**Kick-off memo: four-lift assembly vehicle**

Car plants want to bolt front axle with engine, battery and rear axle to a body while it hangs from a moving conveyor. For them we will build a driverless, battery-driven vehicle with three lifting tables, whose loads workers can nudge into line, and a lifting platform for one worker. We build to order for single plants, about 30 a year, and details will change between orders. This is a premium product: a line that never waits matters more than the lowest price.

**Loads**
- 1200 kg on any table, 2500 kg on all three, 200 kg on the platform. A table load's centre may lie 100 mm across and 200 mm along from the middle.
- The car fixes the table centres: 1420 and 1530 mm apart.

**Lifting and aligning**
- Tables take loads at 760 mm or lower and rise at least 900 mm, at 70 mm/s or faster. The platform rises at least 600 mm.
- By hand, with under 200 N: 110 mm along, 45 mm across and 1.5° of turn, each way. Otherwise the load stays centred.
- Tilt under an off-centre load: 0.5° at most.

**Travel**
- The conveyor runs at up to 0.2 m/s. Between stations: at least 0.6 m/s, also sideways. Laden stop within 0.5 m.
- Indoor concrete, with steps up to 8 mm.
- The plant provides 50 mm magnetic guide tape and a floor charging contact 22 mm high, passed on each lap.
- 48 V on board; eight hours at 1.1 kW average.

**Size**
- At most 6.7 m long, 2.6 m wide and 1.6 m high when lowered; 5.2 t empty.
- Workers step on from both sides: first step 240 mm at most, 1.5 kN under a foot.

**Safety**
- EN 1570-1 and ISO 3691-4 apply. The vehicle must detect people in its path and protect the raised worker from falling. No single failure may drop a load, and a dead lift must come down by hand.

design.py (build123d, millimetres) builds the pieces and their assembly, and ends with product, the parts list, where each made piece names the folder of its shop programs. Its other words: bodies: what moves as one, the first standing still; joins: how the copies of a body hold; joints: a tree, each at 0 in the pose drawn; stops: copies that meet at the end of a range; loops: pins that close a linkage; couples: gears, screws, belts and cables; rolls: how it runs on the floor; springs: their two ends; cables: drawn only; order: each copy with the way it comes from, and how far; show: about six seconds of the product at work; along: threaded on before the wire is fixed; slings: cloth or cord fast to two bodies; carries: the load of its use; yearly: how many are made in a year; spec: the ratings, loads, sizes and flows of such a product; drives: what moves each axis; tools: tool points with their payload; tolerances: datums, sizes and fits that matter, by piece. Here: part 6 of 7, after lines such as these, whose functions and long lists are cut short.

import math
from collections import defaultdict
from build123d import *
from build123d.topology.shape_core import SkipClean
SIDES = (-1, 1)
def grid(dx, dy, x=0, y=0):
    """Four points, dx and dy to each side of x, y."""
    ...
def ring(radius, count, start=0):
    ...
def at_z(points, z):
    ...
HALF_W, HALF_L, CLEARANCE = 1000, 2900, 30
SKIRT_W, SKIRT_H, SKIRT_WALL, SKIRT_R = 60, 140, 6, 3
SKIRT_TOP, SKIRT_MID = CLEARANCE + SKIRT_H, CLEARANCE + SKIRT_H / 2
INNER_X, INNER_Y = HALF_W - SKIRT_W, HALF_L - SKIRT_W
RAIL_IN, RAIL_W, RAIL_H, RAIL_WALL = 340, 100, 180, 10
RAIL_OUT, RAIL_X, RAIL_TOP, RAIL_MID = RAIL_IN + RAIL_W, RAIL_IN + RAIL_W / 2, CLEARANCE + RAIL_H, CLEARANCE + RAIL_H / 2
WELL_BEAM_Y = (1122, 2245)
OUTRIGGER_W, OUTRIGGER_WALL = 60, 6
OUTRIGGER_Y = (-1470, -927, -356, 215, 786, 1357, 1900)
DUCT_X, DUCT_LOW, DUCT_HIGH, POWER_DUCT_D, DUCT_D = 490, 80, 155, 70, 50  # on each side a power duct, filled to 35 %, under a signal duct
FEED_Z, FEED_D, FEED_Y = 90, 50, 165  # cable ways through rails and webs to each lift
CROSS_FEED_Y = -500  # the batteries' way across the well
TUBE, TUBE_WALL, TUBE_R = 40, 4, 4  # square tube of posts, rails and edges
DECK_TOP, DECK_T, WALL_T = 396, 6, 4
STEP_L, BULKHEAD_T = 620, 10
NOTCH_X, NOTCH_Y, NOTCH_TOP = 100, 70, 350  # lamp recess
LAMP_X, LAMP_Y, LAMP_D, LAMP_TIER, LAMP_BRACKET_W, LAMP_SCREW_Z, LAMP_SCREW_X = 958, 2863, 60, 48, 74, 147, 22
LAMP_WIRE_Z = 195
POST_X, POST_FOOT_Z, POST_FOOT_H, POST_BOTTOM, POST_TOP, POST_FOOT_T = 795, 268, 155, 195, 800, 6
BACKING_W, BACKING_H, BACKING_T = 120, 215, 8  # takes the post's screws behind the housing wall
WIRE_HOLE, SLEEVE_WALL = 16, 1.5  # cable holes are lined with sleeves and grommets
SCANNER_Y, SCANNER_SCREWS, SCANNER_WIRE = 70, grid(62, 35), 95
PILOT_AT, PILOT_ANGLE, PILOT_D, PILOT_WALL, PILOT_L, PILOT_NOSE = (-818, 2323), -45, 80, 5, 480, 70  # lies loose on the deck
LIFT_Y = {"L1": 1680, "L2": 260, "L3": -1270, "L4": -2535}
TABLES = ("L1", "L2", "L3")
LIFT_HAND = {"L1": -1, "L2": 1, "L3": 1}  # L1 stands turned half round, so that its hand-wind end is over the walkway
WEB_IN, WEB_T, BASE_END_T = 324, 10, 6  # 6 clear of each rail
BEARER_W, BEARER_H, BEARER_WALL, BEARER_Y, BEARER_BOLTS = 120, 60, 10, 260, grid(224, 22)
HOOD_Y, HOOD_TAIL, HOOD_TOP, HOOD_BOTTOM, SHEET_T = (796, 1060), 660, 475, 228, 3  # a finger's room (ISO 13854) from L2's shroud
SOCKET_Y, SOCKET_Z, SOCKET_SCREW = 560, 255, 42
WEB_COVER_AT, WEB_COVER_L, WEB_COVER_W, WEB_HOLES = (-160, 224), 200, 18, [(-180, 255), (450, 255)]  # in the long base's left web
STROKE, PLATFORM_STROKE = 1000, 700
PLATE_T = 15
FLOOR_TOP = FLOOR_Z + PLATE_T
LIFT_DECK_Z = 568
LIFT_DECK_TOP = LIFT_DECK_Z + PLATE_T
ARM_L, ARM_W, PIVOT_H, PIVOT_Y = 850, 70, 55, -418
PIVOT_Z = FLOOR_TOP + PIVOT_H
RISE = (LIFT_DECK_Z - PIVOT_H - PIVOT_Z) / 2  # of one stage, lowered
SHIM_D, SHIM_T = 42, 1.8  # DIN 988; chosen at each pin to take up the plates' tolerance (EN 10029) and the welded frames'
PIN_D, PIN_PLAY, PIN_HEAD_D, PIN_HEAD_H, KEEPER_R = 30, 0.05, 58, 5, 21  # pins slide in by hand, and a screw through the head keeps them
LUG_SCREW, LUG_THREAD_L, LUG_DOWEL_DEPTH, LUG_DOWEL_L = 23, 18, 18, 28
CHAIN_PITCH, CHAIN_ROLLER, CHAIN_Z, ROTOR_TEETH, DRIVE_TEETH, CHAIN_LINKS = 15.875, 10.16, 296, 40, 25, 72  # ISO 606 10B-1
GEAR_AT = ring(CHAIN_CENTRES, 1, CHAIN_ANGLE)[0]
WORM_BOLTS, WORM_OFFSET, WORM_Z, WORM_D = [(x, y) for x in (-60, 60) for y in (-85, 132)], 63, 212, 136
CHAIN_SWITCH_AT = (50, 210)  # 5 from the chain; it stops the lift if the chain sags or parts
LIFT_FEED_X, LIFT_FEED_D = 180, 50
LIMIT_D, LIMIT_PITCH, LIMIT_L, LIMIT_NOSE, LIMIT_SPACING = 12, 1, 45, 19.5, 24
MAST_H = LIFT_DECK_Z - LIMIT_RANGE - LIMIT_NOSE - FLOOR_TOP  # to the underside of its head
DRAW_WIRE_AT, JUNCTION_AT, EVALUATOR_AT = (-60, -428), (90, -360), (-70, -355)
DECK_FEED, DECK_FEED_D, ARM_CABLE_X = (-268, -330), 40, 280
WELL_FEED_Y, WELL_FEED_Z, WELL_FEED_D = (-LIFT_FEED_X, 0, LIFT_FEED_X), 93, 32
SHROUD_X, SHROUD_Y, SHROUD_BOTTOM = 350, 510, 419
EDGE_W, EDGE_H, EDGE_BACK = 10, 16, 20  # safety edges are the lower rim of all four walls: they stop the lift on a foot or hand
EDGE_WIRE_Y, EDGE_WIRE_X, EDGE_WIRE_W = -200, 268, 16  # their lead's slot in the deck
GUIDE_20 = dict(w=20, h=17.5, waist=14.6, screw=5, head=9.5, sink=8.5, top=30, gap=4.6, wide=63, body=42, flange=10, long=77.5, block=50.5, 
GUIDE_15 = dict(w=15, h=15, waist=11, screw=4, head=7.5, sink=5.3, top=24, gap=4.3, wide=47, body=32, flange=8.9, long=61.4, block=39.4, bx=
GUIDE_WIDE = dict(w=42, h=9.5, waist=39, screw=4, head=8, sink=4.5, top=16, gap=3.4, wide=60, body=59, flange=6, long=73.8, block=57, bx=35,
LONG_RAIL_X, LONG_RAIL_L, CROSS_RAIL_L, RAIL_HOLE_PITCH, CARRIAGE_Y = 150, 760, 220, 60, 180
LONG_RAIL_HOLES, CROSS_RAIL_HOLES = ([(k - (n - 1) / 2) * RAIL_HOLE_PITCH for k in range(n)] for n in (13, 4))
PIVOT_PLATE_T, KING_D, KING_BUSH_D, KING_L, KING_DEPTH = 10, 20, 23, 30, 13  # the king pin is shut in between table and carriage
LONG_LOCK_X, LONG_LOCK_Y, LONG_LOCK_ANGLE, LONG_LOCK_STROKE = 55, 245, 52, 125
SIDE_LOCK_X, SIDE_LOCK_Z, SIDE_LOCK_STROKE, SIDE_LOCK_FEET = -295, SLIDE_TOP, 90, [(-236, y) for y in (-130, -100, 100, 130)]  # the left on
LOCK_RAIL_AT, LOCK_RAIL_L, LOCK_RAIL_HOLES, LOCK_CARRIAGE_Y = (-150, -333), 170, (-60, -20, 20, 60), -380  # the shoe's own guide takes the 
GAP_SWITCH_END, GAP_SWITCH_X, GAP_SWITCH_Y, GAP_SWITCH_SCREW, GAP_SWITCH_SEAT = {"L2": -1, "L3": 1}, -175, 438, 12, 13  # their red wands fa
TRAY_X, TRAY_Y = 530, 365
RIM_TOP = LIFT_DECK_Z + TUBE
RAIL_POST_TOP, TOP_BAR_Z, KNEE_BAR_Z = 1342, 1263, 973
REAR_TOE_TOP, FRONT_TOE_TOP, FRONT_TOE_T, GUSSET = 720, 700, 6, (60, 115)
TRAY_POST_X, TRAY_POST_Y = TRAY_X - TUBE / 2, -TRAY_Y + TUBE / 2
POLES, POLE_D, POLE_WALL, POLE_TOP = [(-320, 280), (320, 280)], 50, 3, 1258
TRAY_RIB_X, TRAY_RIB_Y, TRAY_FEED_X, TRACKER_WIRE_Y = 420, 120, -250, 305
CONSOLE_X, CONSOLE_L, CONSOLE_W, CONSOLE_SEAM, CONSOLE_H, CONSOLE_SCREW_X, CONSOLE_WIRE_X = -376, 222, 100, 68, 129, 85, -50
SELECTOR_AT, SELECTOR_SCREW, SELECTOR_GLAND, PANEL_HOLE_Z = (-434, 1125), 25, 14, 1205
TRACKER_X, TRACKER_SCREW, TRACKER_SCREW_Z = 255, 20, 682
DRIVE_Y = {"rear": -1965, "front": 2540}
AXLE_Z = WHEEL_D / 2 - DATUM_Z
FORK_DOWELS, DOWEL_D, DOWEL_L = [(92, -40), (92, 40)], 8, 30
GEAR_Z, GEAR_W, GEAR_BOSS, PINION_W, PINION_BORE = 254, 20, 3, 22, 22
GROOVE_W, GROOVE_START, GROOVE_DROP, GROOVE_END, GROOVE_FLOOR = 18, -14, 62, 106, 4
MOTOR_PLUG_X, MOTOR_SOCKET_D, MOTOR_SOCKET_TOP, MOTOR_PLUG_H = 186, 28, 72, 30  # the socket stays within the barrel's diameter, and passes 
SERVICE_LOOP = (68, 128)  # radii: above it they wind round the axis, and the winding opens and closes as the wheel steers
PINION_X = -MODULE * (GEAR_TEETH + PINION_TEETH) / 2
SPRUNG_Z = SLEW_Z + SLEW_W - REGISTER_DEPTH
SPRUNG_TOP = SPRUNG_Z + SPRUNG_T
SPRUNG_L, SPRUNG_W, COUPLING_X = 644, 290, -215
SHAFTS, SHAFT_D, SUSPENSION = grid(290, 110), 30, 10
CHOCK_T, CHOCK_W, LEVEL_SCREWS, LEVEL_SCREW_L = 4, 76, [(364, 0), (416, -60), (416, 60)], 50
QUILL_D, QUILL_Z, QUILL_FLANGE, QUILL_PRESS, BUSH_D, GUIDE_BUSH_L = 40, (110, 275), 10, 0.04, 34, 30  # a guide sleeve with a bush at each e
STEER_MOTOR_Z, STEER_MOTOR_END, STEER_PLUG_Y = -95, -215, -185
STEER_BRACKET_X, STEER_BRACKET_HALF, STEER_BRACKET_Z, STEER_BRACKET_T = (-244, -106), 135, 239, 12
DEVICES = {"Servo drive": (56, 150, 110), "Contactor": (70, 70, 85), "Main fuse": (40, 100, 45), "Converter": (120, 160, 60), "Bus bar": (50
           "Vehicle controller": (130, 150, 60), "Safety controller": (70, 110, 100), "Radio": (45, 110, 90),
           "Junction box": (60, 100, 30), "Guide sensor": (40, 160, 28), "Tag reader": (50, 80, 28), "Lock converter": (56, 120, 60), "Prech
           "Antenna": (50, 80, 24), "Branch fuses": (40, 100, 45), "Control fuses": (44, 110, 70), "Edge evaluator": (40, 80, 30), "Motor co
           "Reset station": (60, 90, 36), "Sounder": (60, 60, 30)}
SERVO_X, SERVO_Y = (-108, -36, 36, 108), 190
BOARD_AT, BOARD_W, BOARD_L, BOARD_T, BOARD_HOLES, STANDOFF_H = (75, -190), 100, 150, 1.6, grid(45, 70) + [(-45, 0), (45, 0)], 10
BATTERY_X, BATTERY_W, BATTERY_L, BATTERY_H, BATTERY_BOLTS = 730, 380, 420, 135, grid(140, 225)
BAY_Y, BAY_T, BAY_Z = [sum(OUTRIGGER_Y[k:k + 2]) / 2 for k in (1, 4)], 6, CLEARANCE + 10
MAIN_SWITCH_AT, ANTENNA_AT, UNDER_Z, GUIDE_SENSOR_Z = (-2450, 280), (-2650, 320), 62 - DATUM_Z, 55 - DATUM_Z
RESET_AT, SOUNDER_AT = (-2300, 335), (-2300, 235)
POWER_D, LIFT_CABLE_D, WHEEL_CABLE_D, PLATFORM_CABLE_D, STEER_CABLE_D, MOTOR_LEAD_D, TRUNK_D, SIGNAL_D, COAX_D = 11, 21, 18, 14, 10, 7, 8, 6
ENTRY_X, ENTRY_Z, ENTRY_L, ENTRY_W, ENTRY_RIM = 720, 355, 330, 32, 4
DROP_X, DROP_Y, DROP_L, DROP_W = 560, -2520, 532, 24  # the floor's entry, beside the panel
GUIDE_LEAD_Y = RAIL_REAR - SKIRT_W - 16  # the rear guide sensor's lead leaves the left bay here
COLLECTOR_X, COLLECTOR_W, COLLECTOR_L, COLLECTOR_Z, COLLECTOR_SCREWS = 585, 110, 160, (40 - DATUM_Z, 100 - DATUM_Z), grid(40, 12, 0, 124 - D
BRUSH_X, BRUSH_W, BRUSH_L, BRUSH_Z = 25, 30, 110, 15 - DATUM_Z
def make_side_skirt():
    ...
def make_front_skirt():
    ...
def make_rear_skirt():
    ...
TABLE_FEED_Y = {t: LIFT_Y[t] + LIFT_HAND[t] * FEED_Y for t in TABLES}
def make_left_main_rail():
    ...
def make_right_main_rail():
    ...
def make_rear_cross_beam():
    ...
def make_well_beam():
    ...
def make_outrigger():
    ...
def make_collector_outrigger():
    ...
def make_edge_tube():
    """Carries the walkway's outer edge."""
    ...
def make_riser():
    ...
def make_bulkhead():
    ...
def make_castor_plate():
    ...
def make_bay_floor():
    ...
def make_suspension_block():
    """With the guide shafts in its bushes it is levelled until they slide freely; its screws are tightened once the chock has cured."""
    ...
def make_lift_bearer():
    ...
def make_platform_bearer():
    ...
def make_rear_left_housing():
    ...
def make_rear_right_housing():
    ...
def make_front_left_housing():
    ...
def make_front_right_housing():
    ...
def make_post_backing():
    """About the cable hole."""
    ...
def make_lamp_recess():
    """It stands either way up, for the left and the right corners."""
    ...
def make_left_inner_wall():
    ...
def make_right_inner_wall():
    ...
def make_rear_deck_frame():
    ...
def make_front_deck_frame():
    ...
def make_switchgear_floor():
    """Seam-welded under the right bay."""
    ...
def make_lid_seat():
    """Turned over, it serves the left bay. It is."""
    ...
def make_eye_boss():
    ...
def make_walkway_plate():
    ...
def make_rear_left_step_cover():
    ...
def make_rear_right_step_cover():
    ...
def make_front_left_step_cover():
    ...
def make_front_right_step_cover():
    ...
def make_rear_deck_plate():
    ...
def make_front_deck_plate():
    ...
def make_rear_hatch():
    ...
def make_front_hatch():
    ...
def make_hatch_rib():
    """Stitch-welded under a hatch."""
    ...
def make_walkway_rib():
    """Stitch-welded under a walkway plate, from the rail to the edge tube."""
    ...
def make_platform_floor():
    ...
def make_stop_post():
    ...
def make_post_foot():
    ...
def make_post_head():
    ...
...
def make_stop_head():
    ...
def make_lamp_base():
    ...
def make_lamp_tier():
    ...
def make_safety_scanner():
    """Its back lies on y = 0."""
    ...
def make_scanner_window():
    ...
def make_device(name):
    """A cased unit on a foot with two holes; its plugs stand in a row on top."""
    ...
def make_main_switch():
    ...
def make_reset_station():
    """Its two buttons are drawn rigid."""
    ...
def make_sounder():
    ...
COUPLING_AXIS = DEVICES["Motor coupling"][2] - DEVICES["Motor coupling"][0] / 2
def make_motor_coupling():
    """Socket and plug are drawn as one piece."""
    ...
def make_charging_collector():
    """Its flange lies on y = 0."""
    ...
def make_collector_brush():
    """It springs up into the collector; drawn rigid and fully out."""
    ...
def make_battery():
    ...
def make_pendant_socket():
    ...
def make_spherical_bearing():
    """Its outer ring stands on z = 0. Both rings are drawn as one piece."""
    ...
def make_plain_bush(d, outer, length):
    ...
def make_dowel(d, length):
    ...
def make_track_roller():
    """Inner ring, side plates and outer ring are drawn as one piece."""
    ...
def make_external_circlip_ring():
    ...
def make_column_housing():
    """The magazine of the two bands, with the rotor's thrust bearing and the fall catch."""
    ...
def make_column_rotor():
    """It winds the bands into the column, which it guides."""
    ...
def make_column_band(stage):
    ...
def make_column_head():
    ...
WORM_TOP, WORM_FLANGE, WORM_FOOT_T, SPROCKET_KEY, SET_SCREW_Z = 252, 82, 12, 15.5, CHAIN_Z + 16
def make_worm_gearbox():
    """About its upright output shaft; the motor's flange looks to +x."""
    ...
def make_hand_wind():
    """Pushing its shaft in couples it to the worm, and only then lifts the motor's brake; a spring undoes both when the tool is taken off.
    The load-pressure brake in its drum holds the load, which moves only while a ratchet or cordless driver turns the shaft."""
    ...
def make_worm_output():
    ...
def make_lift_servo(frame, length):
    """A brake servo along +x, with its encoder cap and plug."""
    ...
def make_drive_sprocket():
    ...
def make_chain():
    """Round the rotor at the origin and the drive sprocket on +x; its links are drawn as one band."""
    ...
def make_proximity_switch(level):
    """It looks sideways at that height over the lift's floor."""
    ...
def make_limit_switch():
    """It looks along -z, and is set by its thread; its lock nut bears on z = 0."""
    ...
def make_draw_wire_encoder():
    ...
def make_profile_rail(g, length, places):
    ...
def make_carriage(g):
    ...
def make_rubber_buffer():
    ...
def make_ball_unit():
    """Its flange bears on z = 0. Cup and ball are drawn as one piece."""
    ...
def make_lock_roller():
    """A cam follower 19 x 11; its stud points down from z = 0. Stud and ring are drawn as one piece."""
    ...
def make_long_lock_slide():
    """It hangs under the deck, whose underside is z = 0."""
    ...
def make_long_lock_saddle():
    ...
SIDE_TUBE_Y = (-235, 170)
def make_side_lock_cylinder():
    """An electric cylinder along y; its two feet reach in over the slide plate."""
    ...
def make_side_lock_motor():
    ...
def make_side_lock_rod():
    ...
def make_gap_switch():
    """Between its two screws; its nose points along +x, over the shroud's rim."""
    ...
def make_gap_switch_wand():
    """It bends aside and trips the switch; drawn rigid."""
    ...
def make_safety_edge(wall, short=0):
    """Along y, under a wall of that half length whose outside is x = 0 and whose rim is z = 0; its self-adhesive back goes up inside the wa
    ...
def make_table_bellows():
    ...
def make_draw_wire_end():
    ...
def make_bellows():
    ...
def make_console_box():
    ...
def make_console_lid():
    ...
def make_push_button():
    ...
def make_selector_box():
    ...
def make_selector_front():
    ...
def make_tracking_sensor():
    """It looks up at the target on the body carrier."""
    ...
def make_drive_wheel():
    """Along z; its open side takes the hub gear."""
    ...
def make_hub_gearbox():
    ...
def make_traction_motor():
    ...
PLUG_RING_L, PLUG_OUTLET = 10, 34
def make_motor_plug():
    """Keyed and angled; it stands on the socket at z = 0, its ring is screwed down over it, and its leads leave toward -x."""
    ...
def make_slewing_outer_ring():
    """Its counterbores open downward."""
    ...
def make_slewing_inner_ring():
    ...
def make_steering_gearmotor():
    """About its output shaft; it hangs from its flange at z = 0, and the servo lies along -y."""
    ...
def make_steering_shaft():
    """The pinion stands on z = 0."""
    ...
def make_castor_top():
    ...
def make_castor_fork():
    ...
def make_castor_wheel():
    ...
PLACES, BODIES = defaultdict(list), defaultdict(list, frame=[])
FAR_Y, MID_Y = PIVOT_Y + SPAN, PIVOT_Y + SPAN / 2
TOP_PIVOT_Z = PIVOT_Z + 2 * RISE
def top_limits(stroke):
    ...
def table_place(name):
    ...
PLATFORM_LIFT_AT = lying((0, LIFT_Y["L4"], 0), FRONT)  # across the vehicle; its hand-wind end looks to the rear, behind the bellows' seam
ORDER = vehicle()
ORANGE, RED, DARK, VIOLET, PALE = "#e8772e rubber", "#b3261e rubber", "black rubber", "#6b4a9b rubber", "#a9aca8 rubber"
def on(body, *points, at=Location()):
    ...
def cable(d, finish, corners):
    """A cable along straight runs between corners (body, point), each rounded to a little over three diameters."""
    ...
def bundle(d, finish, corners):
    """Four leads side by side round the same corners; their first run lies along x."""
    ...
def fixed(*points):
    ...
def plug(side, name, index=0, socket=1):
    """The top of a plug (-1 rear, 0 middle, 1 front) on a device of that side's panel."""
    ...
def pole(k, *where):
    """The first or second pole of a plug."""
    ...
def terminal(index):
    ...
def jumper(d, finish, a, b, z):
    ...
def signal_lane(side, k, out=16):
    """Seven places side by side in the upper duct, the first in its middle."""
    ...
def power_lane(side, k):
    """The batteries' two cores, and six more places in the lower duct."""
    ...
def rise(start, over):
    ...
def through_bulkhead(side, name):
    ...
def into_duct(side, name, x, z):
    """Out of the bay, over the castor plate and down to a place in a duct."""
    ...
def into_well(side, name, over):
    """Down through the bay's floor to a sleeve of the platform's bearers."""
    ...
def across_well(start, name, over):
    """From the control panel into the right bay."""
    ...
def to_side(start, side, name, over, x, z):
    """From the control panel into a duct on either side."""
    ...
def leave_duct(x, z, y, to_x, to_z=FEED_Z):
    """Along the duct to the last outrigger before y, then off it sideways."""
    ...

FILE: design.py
def isolator(k, end):
    """From one of the main switch's studs into the bay; k: the batteries' pole or the charger's, end: 1 in, -1 out."""
    x, y, z = HALF_W - DEVICES["Main switch"][2], MAIN_SWITCH_AT[0] + 10 * end, MAIN_SWITCH_AT[1] - 10 * SIDES[k]
    return [(x, y, z), (x - 45, y, z)] + [(x - 45, y + 200, z)] * (end > 0)


def supply_cables():
    pole_x, pole_z = BATTERY_X - BATTERY_W / 2 - 8, BAY_Z + BAY_T + 40
    rear, front = BAY_Y
    for k, (sign, finish, offset) in enumerate((("plus", RED, 60), ("minus", DARK, 120))):
        for s in SIDES:  # front pack to rear pack
            x, z = power_lane(s, k)
            ends = [(s * pole_x, y, pole_z) for y in (front - offset, rear + offset)]
            cable(POWER_D, finish, fixed(ends[0], (x, ends[0][1], z), (x, ends[1][1], z), ends[1]))
        y = CROSS_FEED_Y + 14 * k - 7  # left packs to right packs
        x, start = DUCT_X + 4 - 14 * k, rear - offset
        cable(POWER_D, finish, fixed((-pole_x, start, pole_z), (-x, start, pole_z + 20), (-x, y, FEED_Z), (x, y, FEED_Z), (x, start, pole_z + 20), (pole_x, start, pole_z)))
        home = lambda n: rise(pole(n, 1, "Bus bar", 0, 1), 365) if k else isolator(n, 1)
        x, z = power_lane(1, k)  # right packs to the isolator and the distribution block
        cable(POWER_D, finish, fixed(*home(0), *into_duct(1, f"battery {sign}", x, z), (x, start, z), (pole_x, start, pole_z)))
        x, z = signal_lane(1, 4 + k)  # charging collector: its contacts are dead until the third contactor closes
        u, y = COLLECTOR_X + SIDES[k] * BRUSH_X, OUTRIGGER_Y[1] - (OUTRIGGER_W + COLLECTOR_L) / 2
        cable(POWER_D, finish, fixed(*home(1), *into_duct(1, f"collector {sign}", x, z), (x, y - COLLECTOR_L, z), (u, y, z), (u, y, COLLECTOR_Z[1])))
        over = 336 + 14 * k  # from block to block
        cable(POWER_D, finish, fixed(*across_well(pole(k, -1, "Bus bar", 0, 0), sign, over), *rise(pole(k, 1, "Bus bar", 0, 0), over)[::-1]))
        for s in SIDES:  # each drive has its own pair
            for n in range(len(SERVO_X)):
                jumper(TRUNK_D, finish, pole(k, s, "Bus bar", 0, 0), pole(k, s, "Servo drive", n, -1), 325 + 10 * k)
        jumper(SIGNAL_D, finish, pole(k, -1, "Bus bar", 0, -1), pole(k, -1, "Lock converter", 0, -1), 262 + 8 * k)
    jumper(SIGNAL_D, DARK, pole(1, 1, "Bus bar", 0, -1), plug(1, "Converter", 0, 0), 280)
    cable(POWER_D, RED, fixed(*isolator(0, -1), *rise(plug(1, "Main fuse", 0, -1), 290)[::-1]))
    cable(POWER_D, RED, fixed(*isolator(1, -1), *rise(plug(1, "Contactor", 2, -1), 305)[::-1]))
    jumper(POWER_D, RED, plug(1, "Main fuse", 0, 1), plug(1, "Contactor", 1, 1), 300)
    jumper(POWER_D, RED, plug(1, "Contactor", 2, 1), plug(1, "Main fuse", 0, 1), 312)
    jumper(POWER_D, RED, plug(1, "Contactor", 1, -1), plug(1, "Contactor", 0, -1), 300)
    jumper(POWER_D, RED, plug(1, "Contactor", 0, 1), plug(1, "Bus bar", 0, 0), 310)
    for k, (source, load) in enumerate(((plug(1, "Main fuse", 0, 1), "Converter"), (plug(1, "Contactor", 0, -1), "Precharge unit"))):
        jumper(TRUNK_D, RED, source, pole(k, 1, "Branch fuses", 0, 1), 262 + 30 * k)
        jumper(SIGNAL_D, RED, pole(k, 1, "Branch fuses", 0, -1), plug(1, load, 0, -1), 272 - 20 * k)
    jumper(SIGNAL_D, RED, plug(1, "Precharge unit", 0, 1), pole(0, 1, "Bus bar", 0, -1), 282)


def control_cables():
    safety, controller = plug(-1, "Safety controller"), plug(-1, "Vehicle controller")
    for d, finish, name, left, right, over in ((POWER_D, DARK, "24 V", plug(-1, "Control fuses", 0, 0), plug(1, "Converter", 0, 1), 300),
                                               (TRUNK_D, VIOLET, "drive bus", plug(-1, "Servo drive", 3, 0), plug(1, "Servo drive", 0, 0), 325),
                                               (SIGNAL_D, DARK, "main coils", safety, plug(1, "Contactor", 0, 0), 340),
                                               (SIGNAL_D, DARK, "charge coil", controller, plug(1, "Contactor", 2, 0), 330)):
        cable(d, finish, fixed(*across_well(left, name, over), *rise(right, over)[::-1]))
    for k, socket, load in ((0, 1, plug(-1, "Safety controller", 0, -1)), (1, 1, plug(-1, "Radio", 0, 0)), (0, -1, controller), (1, -1, terminal(0))):
        jumper(SIGNAL_D, DARK, pole(k, -1, "Control fuses", 0, socket), load, 312)
    jumper(SIGNAL_D, DARK, plug(1, "Contactor", 0, 0), plug(1, "Contactor", 1, 0), 285)
    jumper(SIGNAL_D, DARK, plug(1, "Contactor", 1, 0), plug(1, "Precharge unit", 0, 0), 285)
    for s in SIDES:  # bus and torque-off go from drive to drive
        for n in range(len(SERVO_X) - 1):
            jumper(TRUNK_D, VIOLET, plug(s, "Servo drive", n, 0), plug(s, "Servo drive", n + 1, 0), 317)
    jumper(TRUNK_D, VIOLET, safety, plug(-1, "Servo drive", 0, 0), 317)
    jumper(TRUNK_D, VIOLET, controller, plug(-1, "Safety controller", 0, -1), 307)
    jumper(SIGNAL_D, DARK, plug(-1, "Vehicle controller", 0, 0), plug(-1, "Radio", 0, -1), 290)
    jumper(SIGNAL_D, VIOLET, plug(-1, "Vehicle controller", 0, -1), terminal(0), 262)
    for d, name, start, (y, z) in ((COAX_D, "antenna", plug(-1, "Radio"), ANTENNA_AT), (SIGNAL_D, "reset", safety, RESET_AT), (SIGNAL_D, "sounder", controller, SOUNDER_AT)):
        cable(d, DARK, fixed(*across_well(start, name, 378), (INNER_X - 15, y, 378), (INNER_X - 15, y, z), (HALF_W, y, z)))


def up_the_arms(name, at, top, x, r):
    """From the bottom pivot along the four arms, round each of their pins at radius r, to a run under the deck."""
    a, b, c, d = (f"{name} arm {k}" for k in "ABCD")
    z = lambda k: PIVOT_Z + k * RISE / 2
    return (on(a, (x, PIVOT_Y - r, z(0) + r), (x, MID_Y + r, z(1) - r), at=at) + on(b, (x, MID_Y + r, z(1) + r), (x, PIVOT_Y - r, z(2) - r), at=at)
            + on(c, (x, PIVOT_Y - r, z(2) + r), (x, MID_Y + r, z(3) - r), at=at) + on(d, (x, MID_Y + r, z(3) + r), (x, PIVOT_Y - r, z(4) - r), at=at)
            + on(top, (x, PIVOT_Y - r, z(4) + r), at=at))


LOOP_R, UNDER_DECK = 26, TOP_PIVOT_Z + 26
MOTOR_RISER_X = LIFT_FEED_X - 6  # clear of the prop lug


def lift_cables(name, at, top, stroke, motor_way, trunk_way, d, length, frame):
    """The ways end under the lift's floor."""
    here = lambda *points: on("frame", *points, at=at)
    x, y, z = GEAR_AT[0] + WORM_FLANGE + length - 70, GEAR_AT[1] + WORM_OFFSET, WORM_Z + frame / 2 + 22
    over = z + 3 * d + 2
    cable(d, ORANGE, motor_way + here((MOTOR_RISER_X, FEED_Y, over), (x, y, over), (x, y, z)))
    u, v = JUNCTION_AT
    w, l, h = DEVICES["Junction box"]
    low, lid = FLOOR_TOP + 5, FLOOR_TOP + h
    cable(TRUNK_D, VIOLET, trunk_way + here((-LIFT_FEED_X, FEED_Y, low + 22), (-LIFT_FEED_X + 14, FEED_Y - 50, low + 22), (-LIFT_FEED_X + 14, -290, low + 22), (u - l / 3, -290, lid + 27), (u - l / 3, v, lid + 27), (u - l / 3, v, lid)))
    tail = LIMIT_L - LIMIT_NOSE
    for k, (p, q, r) in enumerate(top_limits(stroke)):
        x, y = -149 - 5 * k, -270 - 5 * k
        cable(4, DARK, here((p + tail, q, r), (-148, q, r), (-148, q - 50, r), (x, q - 120, low), (x, y, low), (u - 20 - 12 * k, y, low), (u - 20 - 12 * k, v + w / 2, low)))
    for k, (p, q) in enumerate(LOW_LIMITS):
        cable(4, DARK, here((p, q, FLOOR_TOP + MAST_H - tail), (p, q, low + 8), (u - 32 - 10 * k, v - w / 2, low + 8)))
    p, q = CHAIN_SWITCH_AT
    cable(4, DARK, here((p + 12, q, low), (149, q, low), (149, -270, low), (u + 45, -290, low), (u + 45, v + w / 2, low)))
    p, q = DRAW_WIRE_AT
    cable(SIGNAL_D, DARK, here((p + 38, q, low + 12), (10, q, low + 12), (10, v, low + 12), (u - l / 2, v, low + 12)))
    cable(1, "stainless steel", here((*DRAW_WIRE_AT, FLOOR_TOP + 90)) + on(top, (*DRAW_WIRE_AT, LIFT_DECK_Z - 14), at=at))

    def climb(x, k, socket=None):
        (p, q), y = socket or (u + 10 * k, v + w / 2), v + w / 2 + 22 + 7 * k
        start = here((p, q, low + 8), (p, y, low + 8), (x, y, low + 8), (x, PIVOT_Y - LOOP_R, PIVOT_Z - LOOP_R))
        return start + up_the_arms(name, at, top, x, LOOP_R)
    return climb


def second_lead(at):
    """Beside the trunk, from the lift's floor to the junction box."""
    (u, v), x, z = JUNCTION_AT, 9 - LIFT_FEED_X, FLOOR_TOP + 22
    return on("frame", (x, FEED_Y + 9, z), (x, -300, z), (u, -300, z + 38), (u, v, z + 38), (u, v, FLOOR_TOP + DEVICES["Junction box"][2]), at=at)


def table_cables(name, k):
    at, y, hand = table_place(name), TABLE_FEED_Y[name], LIFT_HAND[name]
    deck, slide = f"{name} deck", f"{name} slide"
    x, z = power_lane(1, (2, 4, 3)[k])
    motor = fixed(*rise(plug(1, "Servo drive", k), ENTRY_Z), *into_duct(1, f"{name} motor", x, z), *leave_duct(x, z, y, hand * MOTOR_RISER_X))
    x, z = signal_lane(-1, 3 + k)
    trunk = fixed(*to_side(terminal(4 + k), -1, f"{name} trunk", 342 + 9 * k, x, z), *leave_duct(x, z, y, -hand * LIFT_FEED_X))
    x, z = signal_lane(-1, 3 + k, 8)  # the locks' switched supply
    cable(SIGNAL_D, DARK, fixed(*to_side(plug(-1, "Lock converter"), -1, f"{name} locks", 300 + 7 * k, x, z), *leave_duct(x, z, y + 9 * hand, hand * (9 - LIFT_FEED_X))) + second_lead(at))
    climb = lift_cables(name, at, deck, STROKE, motor, trunk, LIFT_CABLE_D, 200, 130)
    top = lambda *points: on(deck, *points, at=at)
    (u, v), laid = DECK_FEED, LIFT_DECK_TOP + 7
    cable(SIGNAL_D, DARK, climb(8 - ARM_CABLE_X, 0) + top((8 - ARM_CABLE_X, -100, UNDER_DECK + 8), (-185, -100, UNDER_DECK + 8), (-185, LONG_LOCK_Y, UNDER_DECK + 8), (-140, LONG_LOCK_Y, UNDER_DECK + 8)))
    if name in GAP_SWITCH_END:
        q = GAP_SWITCH_END[name] * (GAP_SWITCH_Y - 17)  # between the lug's screws
        cable(SIGNAL_D, DARK, climb(-ARM_CABLE_X, 1) + top((u, v, UNDER_DECK), (u, v, laid), (u, q, laid + 1), (GAP_SWITCH_X - 14, q, laid + 1)))
    block_y = SIDE_TUBE_Y[1] + 25  # to each side lock, a loop rolls on the deck as the table floats
    for k, turn in ((2, at), (3, at * Rot(0, 0, 180))):
        cable(SIGNAL_D, DARK, climb((ARM_CABLE_X + 8) * (-1 if k == 2 else 1), k) + on(deck, (u - 8, v, UNDER_DECK), (u - 8, v, laid), (-200, v + 80, laid), (-200, block_y + 150, laid), at=turn)
              + on(slide, (-260, block_y + 150, laid), (-240, block_y - 60, laid), (SIDE_LOCK_X + 10, block_y - 60, laid), (SIDE_LOCK_X + 10, block_y - 25, SIDE_LOCK_Z - 16), at=turn))
    (u, v), (w, l, h), over = EVALUATOR_AT, DEVICES["Edge evaluator"], FLOOR_TOP + 70
    cable(SIGNAL_D, DARK, on("frame", *rise((u + l / 3, v, FLOOR_TOP + h), over), *rise((JUNCTION_AT[0] + DEVICES["Junction box"][1] / 3, JUNCTION_AT[1], FLOOR_TOP + h), over)[::-1], at=at))
    x, y, z, slot = SHROUD_X - 2 * SHEET_T - 2, SHROUD_Y - 2 * SHEET_T - 2, SHROUD_BOTTOM + 2, LIFT_DECK_Z + PLATE_T / 2  # one pair runs through all four edges, to the resistor in the last
    lead = [(p, EDGE_WIRE_Y, q) for p, q in ((ARM_CABLE_X - 2, UNDER_DECK), (ARM_CABLE_X - 2, slot), (x, slot), (x, z))] + [(x, y - 40, z)]
    cable(4, DARK, climb(ARM_CABLE_X, 4, (u, v + w / 2)) + top(*lead))
    for i, j in grid(1, 1)[:3]:
        cable(4, DARK, top((i * x, j * (y - 40), z), (i * x, j * y, z), (i * (x - 40), j * y, z)))


def platform_cables():
    at, y = PLATFORM_LIFT_AT, LIFT_Y["L4"]

    def under_floor(side, name, start, over, u, v):
        way = into_well(side, name, over)
        return fixed(*rise(start, over), *way, (side * (BEARER_Y - BEARER_W / 2 + 40), *way[-1][1:]), (-v, y + u, way[-1][2]))
    motor = under_floor(1, "L4 motor", plug(1, "Servo drive", 3), 368, MOTOR_RISER_X, FEED_Y)
    trunk = under_floor(-1, "L4 trunk", terminal(7), 300, -LIFT_FEED_X, FEED_Y)
    climb = lift_cables("L4", at, "platform", PLATFORM_STROKE, motor, trunk, PLATFORM_CABLE_D, 170, 80)
    cable(SIGNAL_D, DARK, under_floor(-1, "L4 stop", plug(-1, "Safety controller"), 310, 9 - LIFT_FEED_X, FEED_Y + 9) + second_lead(at))
    tray = lambda *points: on("platform", *points, at=Pos(0, y, 0))
    floor, x, back_y, front_y = RIM_TOP - 14, -TRAY_POST_X - 7, TRAY_POST_Y - 7, TRAY_POST_Y + 7
    riser = [(CONSOLE_X + CONSOLE_WIRE_X, TRAY_POST_Y, TOP_BAR_Z - 6), (CONSOLE_X + CONSOLE_WIRE_X, TRAY_POST_Y, TOP_BAR_Z + 50)]
    cable(SIGNAL_D, DARK, climb(-ARM_CABLE_X, 0) + tray((TRAY_FEED_X, -ARM_CABLE_X, UNDER_DECK), (TRAY_FEED_X, -ARM_CABLE_X, floor), (TRAY_FEED_X, back_y, floor), (x, back_y + 4, floor - 3), (x, back_y + 4, TOP_BAR_Z - 6), *riser))
    cable(SIGNAL_D, DARK, climb(ARM_CABLE_X, 1) + tray((TRAY_FEED_X, ARM_CABLE_X, UNDER_DECK), (TRAY_FEED_X, ARM_CABLE_X, floor), (TRACKER_X, TRACKER_WIRE_Y, floor - 6), (TRACKER_X, TRACKER_WIRE_Y, TRACKER_SCREW_Z), (TRACKER_X, TRAY_Y - FRONT_TOE_T - 34, TRACKER_SCREW_Z + 15)))
    face, (u, z) = -TRAY_Y - 30, SELECTOR_AT
    cable(SIGNAL_D, PALE, tray((u, face + 10, z - 42 - SELECTOR_GLAND), (u, face + 10, z - 90), (-TRAY_POST_X, face - 10, KNEE_BAR_Z), (-TRAY_POST_X, front_y, KNEE_BAR_Z), (x + 7, front_y - 3, TOP_BAR_Z - 6), *riser))


def drive_cables(name, k):
    at, y = Pos(0, DRIVE_Y[name], 0), DRIVE_Y[name]
    sprung, fork = (lambda *points: on(f"{name} suspension", *points, at=at)), (lambda *points: on(f"{name} fork", *points, at=at))
    axis, half, plug_y, beside = SPRUNG_TOP + COUPLING_AXIS, DEVICES["Motor coupling"][1] / 2, y + STEER_PLUG_Y, SPRUNG_Z + 4
    if name == "rear":
        wheel, steering = (through_bulkhead(-1, f"rear {motor}") for motor in ("wheel", "steering"))
        wheel += [(wheel[-1][0], y, SPRUNG_TOP), (-DUCT_X, y, SPRUNG_TOP)]
        steering += [(steering[-1][0], y - 25, beside), (-RAIL_X, y - 25, beside), (-RAIL_X, plug_y, beside)]
    else:
        (x, z), (u, v) = power_lane(-1, 4), power_lane(-1, 5)
        wheel = into_duct(-1, "front wheel", x, z) + [(x, y - 110, z), (x, y - 110, axis)]
        steering = into_duct(-1, "front steering", u, v) + [(u, plug_y, v), (u, plug_y, beside)]
    wheel, steering = (fixed(*rise(plug(-1, "Servo drive", 2 * k + n), ENTRY_Z), *way) for n, way in enumerate((wheel, steering)))
    cable(WHEEL_CABLE_D, ORANGE, wheel + sprung((-RAIL_IN, 0, axis), (COUPLING_X - half, 0, axis)))
    cable(STEER_CABLE_D, ORANGE, steering + sprung((PINION_X, STEER_PLUG_Y, beside), (PINION_X, STEER_PLUG_Y, STEER_BRACKET_Z + STEER_MOTOR_Z + 50)))
    d, (inner, outer) = MOTOR_LEAD_D, SERVICE_LOOP
    outlet, channel, down = AXLE_Z + MOTOR_SOCKET_TOP + MOTOR_PLUG_H / 2, GEAR_Z + GROOVE_FLOOR + d + 0.5, GROOVE_END - 13
    winding = [ring(inner + (outer - inner) * n / 7, 1, 60 * (n + 1))[0] for n in range(8)]
    bundle(d, ORANGE, fork((MOTOR_PLUG_X - PLUG_OUTLET, 0, outlet), (down, 0, outlet), (down, 0, channel), (0, 0, channel))
           + sprung(*at_z([(0, 0)] + winding, SPRUNG_TOP + d + 3), (COUPLING_X + half + 35, 0, axis), (COUPLING_X + half, 0, axis)))


def corner_cables(side, end):
    """The stop button and the signal tower."""
    post_y = end * (HALF_L + POST_FOOT_T + TUBE / 2)
    stop = [(side * POST_X, end * (HALF_L - 60), POST_FOOT_Z), (side * POST_X, post_y + end * 3, POST_FOOT_Z), (side * POST_X, post_y + end * 3, POST_TOP + WALL_T + 56)]
    lamp = [(side * (HALF_W - NOTCH_X - 40), end * LAMP_Y, LAMP_WIRE_Z), (side * (LAMP_X - LAMP_D / 2), end * LAMP_Y, LAMP_WIRE_Z)]
    for k, (name, start, tail) in enumerate((("stop", plug(-1, "Safety controller", 0, 0), stop), ("lamp", terminal(1 + (side > 0)), lamp))):
        x, y, z = tail[0]
        if end > 0:
            u, v = signal_lane(side, 1 + k)
            way = to_side(start, side, f"front {name}", 305 + 8 * k, u, v) + [(u, y - 120, v), (x, y - 120, z)]
        else:
            way = (across_well(start, f"rear {name}", 320) if side > 0 else rise(start, 320)) + [(x, y + 60, 320)]
        cable(SIGNAL_D, DARK, fixed(*way, *tail))


def sensor_cables():
    safety, controller = plug(-1, "Safety controller"), plug(-1, "Vehicle controller")
    for s in SIDES:
        x, z = signal_lane(s, 0)
        y = SCANNER_Y + SCANNER_WIRE
        cable(SIGNAL_D, DARK, fixed(*to_side(safety, s, "scanner", 320, x, z), (x, y - 60, z), (s * 700, y, SKIRT_MID), (s * (HALF_W + 40), y, SKIRT_MID), (s * (HALF_W + 40), SCANNER_Y + 53, SKIRT_MID - 20)))
    x, z = signal_lane(-1, 6)
    over = RAIL_TOP + 20
    for name, start, y, tail in (("front scanner", safety, INNER_Y - 90, [(-SCANNER_WIRE, INNER_Y - 90, SKIRT_MID), (-SCANNER_WIRE, HALF_L + 40, SKIRT_MID), (-53, HALF_L + 40, SKIRT_MID - 20)]),
                                 ("guide sensor", controller, INNER_Y - 16, [(-300, INNER_Y - 16, UNDER_Z), (-DEVICES["Guide sensor"][1] / 2, INNER_Y - 16, UNDER_Z)]),
                                 ("tag reader", controller, WELL_BEAM_Y[1] + 46, [(-300, WELL_BEAM_Y[1] + 46, UNDER_Z), (-DEVICES["Tag reader"][1] / 2, WELL_BEAM_Y[1] + 46, UNDER_Z)])):
        cable(SIGNAL_D, DARK, fixed(*to_side(start, -1, name, 356, x, z), (x, y, z), (x, y, over), (tail[0][0], y, over), *tail))
    _, y, z = well_way("rear scanner")
    cable(SIGNAL_D, DARK, fixed(*rise(safety, 385), *into_well(-1, "rear scanner", 385), (SCANNER_WIRE, y, z), (SCANNER_WIRE, 60 - INNER_Y, SKIRT_MID), (SCANNER_WIRE, -HALF_L - 40, SKIRT_MID), (53, -HALF_L - 40, SKIRT_MID - 20)))
    y, z = GUIDE_LEAD_Y, UNDER_Z - 6
    cable(SIGNAL_D, DARK, fixed(*rise(controller, 364), (-DROP_X, y, 364), (-DROP_X, y, z), (-DEVICES["Guide sensor"][1] / 2, y, z)))
    for k, (d, name, start) in enumerate(((SIGNAL_D, "pendant", terminal(3)), (TRUNK_D, "pendant stop", safety))):
        (x, z), y, inside = power_lane(-1, 2 + k), TABLE_FEED_Y["L2"] - SIDES[k] * 10, 24 + 10 * k - WEB_IN
        pins_z = SOCKET_Z + SIDES[k] * 4
        cable(d, DARK, fixed(*to_side(start, -1, name, 372, x, z), *leave_duct(x, z, y, inside, FEED_Z - 8), (inside, y, pins_z), (inside, SOCKET_Y, pins_z), (-WEB_IN - WEB_T, SOCKET_Y, pins_z)))


supply_cables()
control_cables()
sensor_cables()
platform_cables()
for number, lift_name in enumerate(TABLES):
    table_cables(lift_name, number)
for number, unit_name in enumerate(DRIVE_Y):
    drive_cables(unit_name, number)
for corner in grid(1, 1):
    corner_cables(*corner)


def copies(name, piece):
    return [place * piece for place in PLACES[name]]


if __name__ == "__main__":
    assembly = Compound(children=[
        *copies("Left main rail", make_left_main_rail()),  # Left main rail
        *copies("Well beam", make_well_beam()),  # Well beam
        *copies("Right main rail", make_right_main_rail()),  # Right main rail
        *copies("Rear cross beam", make_rear_cross_beam()),  # Rear cross beam
        *copies("Outrigger", make_outrigger()),  # Outrigger
        *copies("Bay floor", make_bay_floor()),  # Bay floor
        *copies("Collector outrigger", make_collector_outrigger()),  # Collector outrigger
        *copies("Platform bearer", make_platform_bearer()),  # Platform bearer
        *copies("Side skirt", make_side_skirt()),  # Side skirt
        *copies("Rear skirt", make_rear_skirt()),  # Rear skirt
        *copies("Front skirt", make_front_skirt()),  # Front skirt
        *copies("Edge tube", make_edge_tube()),  # Edge tube
        *copies("Riser", make_riser()),  # Riser
        *copies("Bulkhead", make_bulkhead()),  # Bulkhead
        *copies("Castor plate", make_castor_plate()),  # Castor plate
        *copies("Eye boss", make_eye_boss()),  # Eye boss
        *copies("Rear left housing", make_rear_left_housing()),  # Rear left housing
        *copies("Lamp recess", make_lamp_recess()),  # Lamp recess
        *copies("Post backing", make_post_backing()),  # Post backing
        *copies("Left inner wall", make_left_inner_wall()),  # Left inner wall
        *copies("Rear deck frame", make_rear_deck_frame()),  # Rear deck frame
        *copies("Front left housing", make_front_left_housing()),  # Front left housing
        *copies("Front deck frame", make_front_deck_frame()),  # Front deck frame
        *copies("Rear right housing", make_rear_right_housing()),  # Rear right housing
        *copies("Right lamp recess", make_lamp_recess()),  # Right lamp recess
        *copies("Right inner wall", make_right_inner_wall()),  # Right inner wall
        *copies("Front right housing", make_front_right_housing()),  # Front right housing
        *copies("Riser sleeve", make_sleeve(DUCT_D, OUTRIGGER_W + BULKHEAD_T)),  # Riser sleeve
        *copies("Post sleeve", make_sleeve(WIRE_HOLE, BACKING_T + WALL_T + POST_FOOT_T + TUBE_WALL)),  # Post sleeve
        *copies("Grommet", make_grommet(9)),  # Grommet
        *copies("Duct sleeve", make_sleeve(DUCT_D, OUTRIGGER_W)),  # Duct sleeve
        *copies("Rail sleeve", make_sleeve(FEED_D, RAIL_W)),  # Rail sleeve
        *copies("Power riser sleeve", make_sleeve(POWER_DUCT_D, OUTRIGGER_W + BULKHEAD_T)),  # Power riser sleeve
        *copies("Power duct sleeve", make_sleeve(POWER_DUCT_D, OUTRIGGER_W)),  # Power duct sleeve
        *copies("Blind grommet", make_grommet(0)),  # Blind grommet
        *copies("Switchgear floor", make_switchgear_floor()),  # Switchgear floor
        *copies("Lid seat", make_lid_seat()),  # Lid seat
        *copies("Lid gasket", make_lid_gasket()),  # Lid gasket
        *copies("Left bulkhead entry", make_bulkhead_entry(-1)),  # Left bulkhead entry
        *copies("Right bulkhead entry", make_bulkhead_entry(1)),  # Right bulkhead entry
        *copies("Left floor entry", make_floor_entry(-1)),  # Left floor entry
        *copies("Right floor entry", make_floor_entry(1)),  # Right floor entry
        *copies("Skirt sleeve", make_sleeve(WIRE_HOLE, SKIRT_W)),  # Skirt sleeve
        *copies("Bearer sleeve", make_sleeve(WELL_FEED_D, BEARER_W)),  # Bearer sleeve
        *copies("Guide sensor", make_device("Guide sensor")),  # Guide sensor
        *copies("Cap screw M5x10", make_cap_screw(5, 10)),  # Cap screw M5x10
        *copies("Tag reader", make_device("Tag reader")),  # Tag reader
        *copies("Charging collector", make_charging_collector()),  # Charging collector
        *copies("Collector brush", make_collector_brush()),  # Collector brush
        *copies("Main switch", make_main_switch()),  # Main switch
        *copies("Cap screw M4x12", make_cap_screw(4, 12)),  # Cap screw M4x12
        *copies("Antenna", make_device("Antenna")),  # Antenna
        *copies("Reset station", make_reset_station()),  # Reset station
        *copies("Sounder", make_sounder()),  # Sounder
        *copies("Control panel", make_control_panel()),  # Control panel
        *copies("Servo drive", make_device("Servo drive")),  # Servo drive
        *copies("Safety controller", make_device("Safety controller")),  # Safety controller
        *copies("Radio", make_device("Radio")),  # Radio
        *copies("Vehicle controller", make_device("Vehicle controller")),  # Vehicle controller
        *copies("Board standoff", make_standoff(3, 5.5, STANDOFF_H, 6)),  # Board standoff
        *copies("Interface board", make_interface_board()),  # Interface board
        *copies("Cap screw M3x6", make_cap_screw(3, 6)),  # Cap screw M3x6
        *copies("Cap screw M6x12", make_cap_screw(6, 12)),  # Cap screw M6x12
        *copies("Power panel", make_power_panel()),  # Power panel
        *copies("Contactor", make_device("Contactor")),  # Contactor
        *copies("Main fuse", make_device("Main fuse")),  # Main fuse
        *copies("Branch fuses", make_device("Branch fuses")),  # Branch fuses
        *copies("Control fuses", make_device("Control fuses")),  # Control fuses
        *copies("Converter", make_device("Converter")),  # Converter
        *copies("Bus bar", make_device("Bus bar")),  # Bus bar
        *copies("Lock converter", make_device("Lock converter")),  # Lock converter

        *copies("Precharge unit", make_device("Precharge unit")),  # Precharge unit
        *copies("Battery", make_battery()),  # Battery
        *copies("Sprung plate", make_sprung_plate()),  # Sprung plate
        *copies("Slewing outer ring", make_slewing_outer_ring()),  # Slewing outer ring
        *copies("Slewing inner ring", make_slewing_inner_ring()),  # Slewing inner ring
        *copies("Steering gear", make_steering_gear()),  # Steering gear
        *copies("Cap screw M8x35", make_cap_screw(8, 35)),  # Cap screw M8x35
        *copies("Fork flange", make_fork_flange()),  # Fork flange
        *copies("Fork plate", make_fork_plate()),  # Fork plate
        *copies("Fork rib", make_fork_rib()),  # Fork rib
        *copies("Fork dowel", make_dowel(DOWEL_D, DOWEL_L)),  # Fork dowel
        *copies("Cap screw M12x35", make_cap_screw(12, 35)),  # Cap screw M12x35
        *copies("Drive wheel", make_drive_wheel()),  # Drive wheel
        *copies("Hub gearbox", make_hub_gearbox()),  # Hub gearbox
        *copies("Traction motor", make_traction_motor()),  # Traction motor
        *copies("Cap screw M10x30", make_cap_screw(10, 30)),  # Cap screw M10x30
        *copies("Steering gearmotor", make_steering_gearmotor()),  # Steering gearmotor
        *copies("Steering shaft", make_steering_shaft()),  # Steering shaft
        *copies("Cap screw M6x20", make_cap_screw(6, 20)),  # Cap screw M6x20
        *copies("Steering pinion", make_steering_pinion()),  # Steering pinion
        *copies("Set screw M6x8", make_set_screw(6, 8)),  # Set screw M6x8
        *copies("Steering bracket", make_steering_bracket()),  # Steering bracket
        *copies("Steering pillar", make_steering_pillar()),  # Steering pillar
        *copies("Lead bung", make_lead_bung()),  # Lead bung
        *copies("Motor plug", make_motor_plug()),  # Motor plug
        *copies("Motor coupling", make_motor_coupling()),  # Motor coupling
        *copies("Guide shaft", make_guide_shaft()),  # Guide shaft
        *copies("Lock nut M20", make_lock_nut()),  # Lock nut M20
        *copies("Suspension block", make_suspension_block()),  # Suspension block
        *copies("Guide sleeve", make_guide_sleeve()),  # Guide sleeve
        *copies("Guide bush", make_plain_bush(SHAFT_D, BUSH_D, GUIDE_BUSH_L)),  # Guide bush
        *copies("Set screw M10x50", make_set_screw(10, LEVEL_SCREW_L)),  # Set screw M10x50
        *copies("Suspension chock", make_chock()),  # Suspension chock
        *copies("Cap screw M10x60", make_cap_screw(10, 60)),  # Cap screw M10x60
        *copies("Suspension spring", make_suspension_spring()),  # Suspension spring
        *copies("Spring cup", make_spring_cup()),  # Spring cup
        *copies("Castor wheel", make_castor_wheel()),  # Castor wheel
        *copies("Castor top", make_castor_top()),  # Castor top
        *copies("Castor fork", make_castor_fork()),  # Castor fork
        *copies("Rear hatch", make_rear_hatch()),  # Rear hatch
        *copies("Front hatch", make_front_hatch()),  # Front hatch
        *copies("Hatch rib", make_hatch_rib()),  # Hatch rib
        *copies("Long base web", make_long_base_web()),  # Long base web
        *copies("Right long base web", make_right_long_base_web()),  # Right long base web
        *copies("Prop rack", make_prop_rack()),  # Prop rack
        *copies("Prop bar", make_prop_bar()),  # Prop bar
        *copies("Web cover", make_cable_entry(WEB_COVER_L, WEB_COVER_W, WEB_T, [])),  # Web cover
        *copies("Lift bearer", make_lift_bearer()),  # Lift bearer
        *copies("Long base beam", make_long_base_beam()),  # Long base beam
        *copies("Base end", make_base_end()),  # Base end
        *copies("Base bridge", make_base_bridge()),  # Base bridge
        *copies("Base sill", make_base_sill()),  # Base sill
        *copies("Base foot", make_base_foot()),  # Base foot
        *copies("Foot rib", make_foot_rib()),  # Foot rib
        *copies("Hood", make_hood()),  # Hood
        *copies("Hood end", make_hood_end()),  # Hood end
        *copies("Type plate", make_type_plate()),  # Type plate
        *copies("Button screw M6x12", make_button_screw(6, 12)),  # Button screw M6x12
        *copies("Pendant socket", make_pendant_socket()),  # Pendant socket
        *copies("Lift floor", make_lift_floor()),  # Lift floor
        *copies("Pivot lug", make_pivot_lug()),  # Pivot lug
        *copies("Roller track", make_roller_track()),  # Roller track
        *copies("Platform track", make_platform_track()),  # Platform track
        *copies("Platform prop lug", make_platform_prop_lug()),  # Platform prop lug
        *copies("Jack block", make_jack_block()),  # Jack block
        *copies("Jack screw", make_jack_screw()),  # Jack screw
        *copies("Jack nut", make_jack_nut()),  # Jack nut
        *copies("Washer M10", make_washer(10.5, 20, WASHER_T)),  # Washer M10
        *copies("Prop lug", make_prop_lug()),  # Prop lug
        *copies("Lug dowel", make_dowel(DOWEL_D, LUG_DOWEL_L)),  # Lug dowel
        *copies("Spherical bearing", make_spherical_bearing()),  # Spherical bearing
        *copies("Floor sleeve", make_sleeve(LIFT_FEED_D, PLATE_T)),  # Floor sleeve
        *copies("Outer arm", make_outer_arm()),  # Outer arm
        *copies("Outer cross tube", make_outer_cross_tube()),  # Outer cross tube
        *copies("Scissor pin", make_scissor_pin()),  # Scissor pin
        *copies("Roller pin", make_roller_pin()),  # Roller pin
        *copies("Shim ring", make_washer(PIN_D + 0.1, SHIM_D, SHIM_T)),  # Shim ring
        *copies("Circlip", make_external_circlip_ring()),  # Circlip
        *copies("Inner arm", make_inner_arm()),  # Inner arm
        *copies("Inner cross tube", make_inner_cross_tube()),  # Inner cross tube
        *copies("Track roller", make_track_roller()),  # Track roller
        *copies("Column rotor", make_column_rotor()),  # Column rotor
        *copies("Column head", make_column_head()),  # Column head
        *copies("Lower column band", make_column_band(0)),  # Lower column band
        *copies("Upper column band", make_column_band(1)),  # Upper column band
        *copies("Column housing", make_column_housing()),  # Column housing
        *copies("Cap screw M12x30", make_cap_screw(12, 30)),  # Cap screw M12x30
        *copies("Table worm gearbox", make_worm_gearbox()),  # Table worm gearbox
        *copies("Table worm output", make_worm_output()),  # Table worm output
        *copies("Table lift motor", make_lift_servo(130, 200)),  # Table lift motor
        *copies("Table hand wind", make_hand_wind()),  # Table hand wind
        *copies("Cap screw M10x25", make_cap_screw(10, 25)),  # Cap screw M10x25
        *copies("Drive sprocket", make_drive_sprocket()),  # Drive sprocket
        *copies("Set screw M8x25", make_set_screw(8, 25)),  # Set screw M8x25
        *copies("Lift chain", make_chain()),  # Lift chain
        *copies("Switch mast", make_switch_mast()),  # Switch mast
        *copies("Limit switch", make_limit_switch()),  # Limit switch
        *copies("Final limit switch", make_limit_switch()),  # Final limit switch
        *copies("Chain switch", make_proximity_switch(CHAIN_Z - FLOOR_TOP)),  # Chain switch
        *copies("Draw wire encoder", make_draw_wire_encoder()),  # Draw wire encoder
        *copies("Junction box", make_device("Junction box")),  # Junction box
        *copies("Lift deck", make_lift_deck()),  # Lift deck
        *copies("Deck sleeve", make_sleeve(DECK_FEED_D, PLATE_T)),  # Deck sleeve
        *copies("Lock slide", make_long_lock_slide()),  # Lock slide
        *copies("Lock saddle", make_long_lock_saddle()),  # Lock saddle
        *copies("Draw wire end", make_draw_wire_end()),  # Draw wire end
        *copies("Shroud", make_shroud()),  # Shroud
        *copies("Safety edge", make_safety_edge(SHROUD_Y)),  # Safety edge
        *copies("End safety edge", make_safety_edge(SHROUD_X, EDGE_W)),  # End safety edge
        *copies("Last safety edge", make_safety_edge(SHROUD_X, EDGE_W)),  # Last safety edge
        *copies("Edge evaluator", make_device("Edge evaluator")),  # Edge evaluator
        *copies("Table bellows", make_table_bellows()),  # Table bellows
        *copies("Lock roller", make_lock_roller()),  # Lock roller
        *copies("Long rail", make_profile_rail(GUIDE_20, LONG_RAIL_L, LONG_RAIL_HOLES)),  # Long rail
        *copies("Cap screw M5x20", make_cap_screw(5, 20)),  # Cap screw M5x20
        *copies("Long carriage", make_carriage(GUIDE_20)),  # Long carriage
        *copies("Rubber buffer", make_rubber_buffer()),  # Rubber buffer
        *copies("Buffer bracket", make_buffer_bracket()),  # Buffer bracket
        *copies("Striker", make_striker()),  # Striker
        *copies("Gap switch", make_gap_switch()),  # Gap switch
        *copies("Gap switch wand", make_gap_switch_wand()),  # Gap switch wand
        *copies("Slide plate", make_slide_plate()),  # Slide plate
        *copies("Cap screw M6x25", make_cap_screw(6, 25)),  # Cap screw M6x25
        *copies("Ball spacer", make_ball_spacer()),  # Ball spacer
        *copies("Ball unit", make_ball_unit()),  # Ball unit
        *copies("Cross rail", make_profile_rail(GUIDE_15, CROSS_RAIL_L, CROSS_RAIL_HOLES)),  # Cross rail
        *copies("Cap screw M4x20", make_cap_screw(4, 20)),  # Cap screw M4x20
        *copies("Cross carriage", make_carriage(GUIDE_15)),  # Cross carriage
        *copies("Pivot plate", make_pivot_plate()),  # Pivot plate
        *copies("Countersunk screw M5x16", make_countersunk_screw(5, 16)),  # Countersunk screw M5x16
        *copies("King bush", make_plain_bush(KING_D, KING_BUSH_D, 10)),  # King bush
        *copies("Lock cylinder", make_side_lock_cylinder()),  # Lock cylinder
        *copies("Lock rod", make_side_lock_rod()),  # Lock rod
        *copies("Lock motor", make_side_lock_motor()),  # Lock motor
        *copies("Lock shoe", make_lock_shoe()),  # Lock shoe
        *copies("Shoe lug", make_shoe_lug()),  # Shoe lug
        *copies("Lock rail", make_profile_rail(GUIDE_WIDE, LOCK_RAIL_L, LOCK_RAIL_HOLES)),  # Lock rail
        *copies("Lock carriage", make_carriage(GUIDE_WIDE)),  # Lock carriage
        *copies("Table plate", make_table_plate()),  # Table plate
        *copies("King pin", make_dowel(KING_D, KING_L)),  # King pin
        *copies("Running pad", make_running_pad()),  # Running pad
        *copies("Countersunk screw M6x20", make_countersunk_screw(6, 20)),  # Countersunk screw M6x20
        *copies("Countersunk screw M6x25", make_countersunk_screw(6, 25)),  # Countersunk screw M6x25
        *copies("Notch plate", make_notch_plate()),  # Notch plate
        *copies("End bar", make_end_bar()),  # End bar
        *copies("Cap screw M8x60", make_cap_screw(8, 60)),  # Cap screw M8x60
        *copies("Hold down clip", make_hold_down_clip()),  # Hold down clip
        *copies("Locating pin", make_locating_pin()),  # Locating pin
        *copies("Cap screw M16x25", make_cap_screw(16, 25)),  # Cap screw M16x25
        *copies("Short base web", make_short_base_web()),  # Short base web
        *copies("Right short base web", make_right_short_base_web()),  # Right short base web
        *copies("Short base beam", make_short_base_beam()),  # Short base beam
        *copies("Platform worm gearbox", make_worm_gearbox()),  # Platform worm gearbox
        *copies("Platform worm output", make_worm_output()),  # Platform worm output
        *copies("Platform lift motor", make_lift_servo(80, 170)),  # Platform lift motor
        *copies("Platform hand wind", make_hand_wind()),  # Platform hand wind
        *copies("Platform deck", make_platform_deck()),  # Platform deck
        *copies("Platform rib", make_platform_rib()),  # Platform rib
        *copies("Floor ledge", make_floor_ledge()),  # Floor ledge
        *copies("Rear rim", make_rear_rim()),  # Rear rim
        *copies("Front rim", make_front_rim()),  # Front rim
        *copies("Left rim", make_left_rim()),  # Left rim
        *copies("Right rim", make_right_rim()),  # Right rim
        *copies("Tube cap", make_tube_cap()),  # Tube cap
        *copies("Left rail post", make_left_rail_post()),  # Left rail post
        *copies("Right rail post", make_right_rail_post()),  # Right rail post
        *copies("Rail strut", make_rail_strut()),  # Rail strut
        *copies("Knee bar", make_knee_bar()),  # Knee bar
        *copies("Top bar", make_top_bar()),  # Top bar
        *copies("Selector panel", make_selector_panel()),  # Selector panel
        *copies("Sign panel", make_sign_panel()),  # Sign panel
        *copies("Rear toe board", make_rear_toe_board()),  # Rear toe board
        *copies("Front toe board", make_front_toe_board()),  # Front toe board
        *copies("Rail gusset", make_rail_gusset()),  # Rail gusset
        *copies("Hole plug", make_hole_plug()),  # Hole plug
        *copies("Short sleeve", make_sleeve(WIRE_HOLE, 13)),  # Short sleeve
        *copies("Pole foot", make_pole_foot()),  # Pole foot
        *copies("Hand pole", make_hand_pole()),  # Hand pole
        *copies("Pole plug", make_tube_plug(POLE_D, POLE_WALL)),  # Pole plug
        *copies("Bright hand pole", make_bright_hand_pole()),  # Bright hand pole
        *copies("Platform floor", make_platform_floor()),  # Platform floor
        *copies("Countersunk screw M4x12", make_countersunk_screw(4, 12)),  # Countersunk screw M4x12
        *copies("Console box", make_console_box()),  # Console box
        *copies("Console lid", make_console_lid()),  # Console lid
        *copies("Console stop button", make_stop_head()),  # Console stop button
        *copies("Console push button", make_push_button()),  # Console push button
        *copies("Selector box", make_selector_box()),  # Selector box
        *copies("Selector front", make_selector_front()),  # Selector front
        *copies("Cap screw M5x16", make_cap_screw(5, 16)),  # Cap screw M5x16
        *copies("Tracking sensor", make_tracking_sensor()),  # Tracking sensor
        *copies("Button screw M5x16", make_button_screw(5, 16)),  # Button screw M5x16
        *copies("Bellows", make_bellows()),  # Bellows
        *copies("Bellows strip", make_bellows_strip()),  # Bellows strip
        *copies("Button screw M5x30", make_button_screw(5, 30)),  # Button screw M5x30
        *copies("Button screw M4x8", make_button_screw(4, 8)),  # Button screw M4x8
        *copies("Walkway plate", make_walkway_plate()),  # Walkway plate
        *copies("Walkway rib", make_walkway_rib()),  # Walkway rib
        *copies("Rear left step cover", make_rear_left_step_cover()),  # Rear left step cover
        *copies("Rear right step cover", make_rear_right_step_cover()),  # Rear right step cover
        *copies("Rear deck plate", make_rear_deck_plate()),  # Rear deck plate
        *copies("Front left step cover", make_front_left_step_cover()),  # Front left step cover
        *copies("Front right step cover", make_front_right_step_cover()),  # Front right step cover
        *copies("Front deck plate", make_front_deck_plate()),  # Front deck plate
        *copies("Countersunk screw M5x12", make_countersunk_screw(5, 12)),  # Countersunk screw M5x12
        *copies("Eye bolt", make_eye_bolt()),  # Eye bolt
        *copies("Guide beam", make_guide_beam()),  # Guide beam
        *copies("Guide foot", make_guide_foot()),  # Guide foot
        *copies("Guide horn", make_guide_horn()),  # Guide horn
        *copies("Horn facing", make_horn_facing()),  # Horn facing
        *copies("Loose pilot tube", make_loose_pilot_tube()),  # Loose pilot tube
        *copies("Loose pilot nose", make_loose_pilot_nose()),  # Loose pilot nose
        *copies("Pilot plug", make_tube_plug(PILOT_D, PILOT_WALL)),  # Pilot plug
        *copies("Lamp base", make_lamp_base()),  # Lamp base
        *copies("Red lamp tier", make_lamp_tier()),  # Red lamp tier
        *copies("Green lamp tier", make_lamp_tier()),  # Green lamp tier
        *copies("Lamp bracket", make_lamp_bracket()),  # Lamp bracket
        *copies("Button screw M5x12", make_button_screw(5, 12)),  # Button screw M5x12
        *copies("Stop post", make_stop_post()),  # Stop post
        *copies("Post foot", make_post_foot()),  # Post foot
        *copies("Post head", make_post_head()),  # Post head
        *copies("Stop box base", make_stop_box_base()),  # Stop box base
        *copies("Stop box lid", make_stop_box_lid()),  # Stop box lid
        *copies("Emergency stop button", make_stop_head()),  # Emergency stop button
        *copies("Button screw M6x20", make_button_screw(6, 20)),  # Button screw M6x20
        *copies("Safety scanner", make_safety_scanner()),  # Safety scanner
        *copies("Scanner window", make_scanner_window()),  # Scanner window
        *copies("Scanner guard", make_scanner_guard()),  # Scanner guard
        *copies("Guard lid", make_guard_lid()),  # Guard lid
    ])

YELLOW, BRIGHT_YELLOW, BLACK, SKIRT_BLACK, GREY = "#e6bd4a paint", "#e2b91f paint", "#222426 paint", "#1f2a28 paint", "#6b7069 paint"
S355, S235, ALU, C45, CRMO = "structural steel S355", "mild steel S235", "aluminium 5052-H32", "steel C45", "alloy steel 42CrMo4"
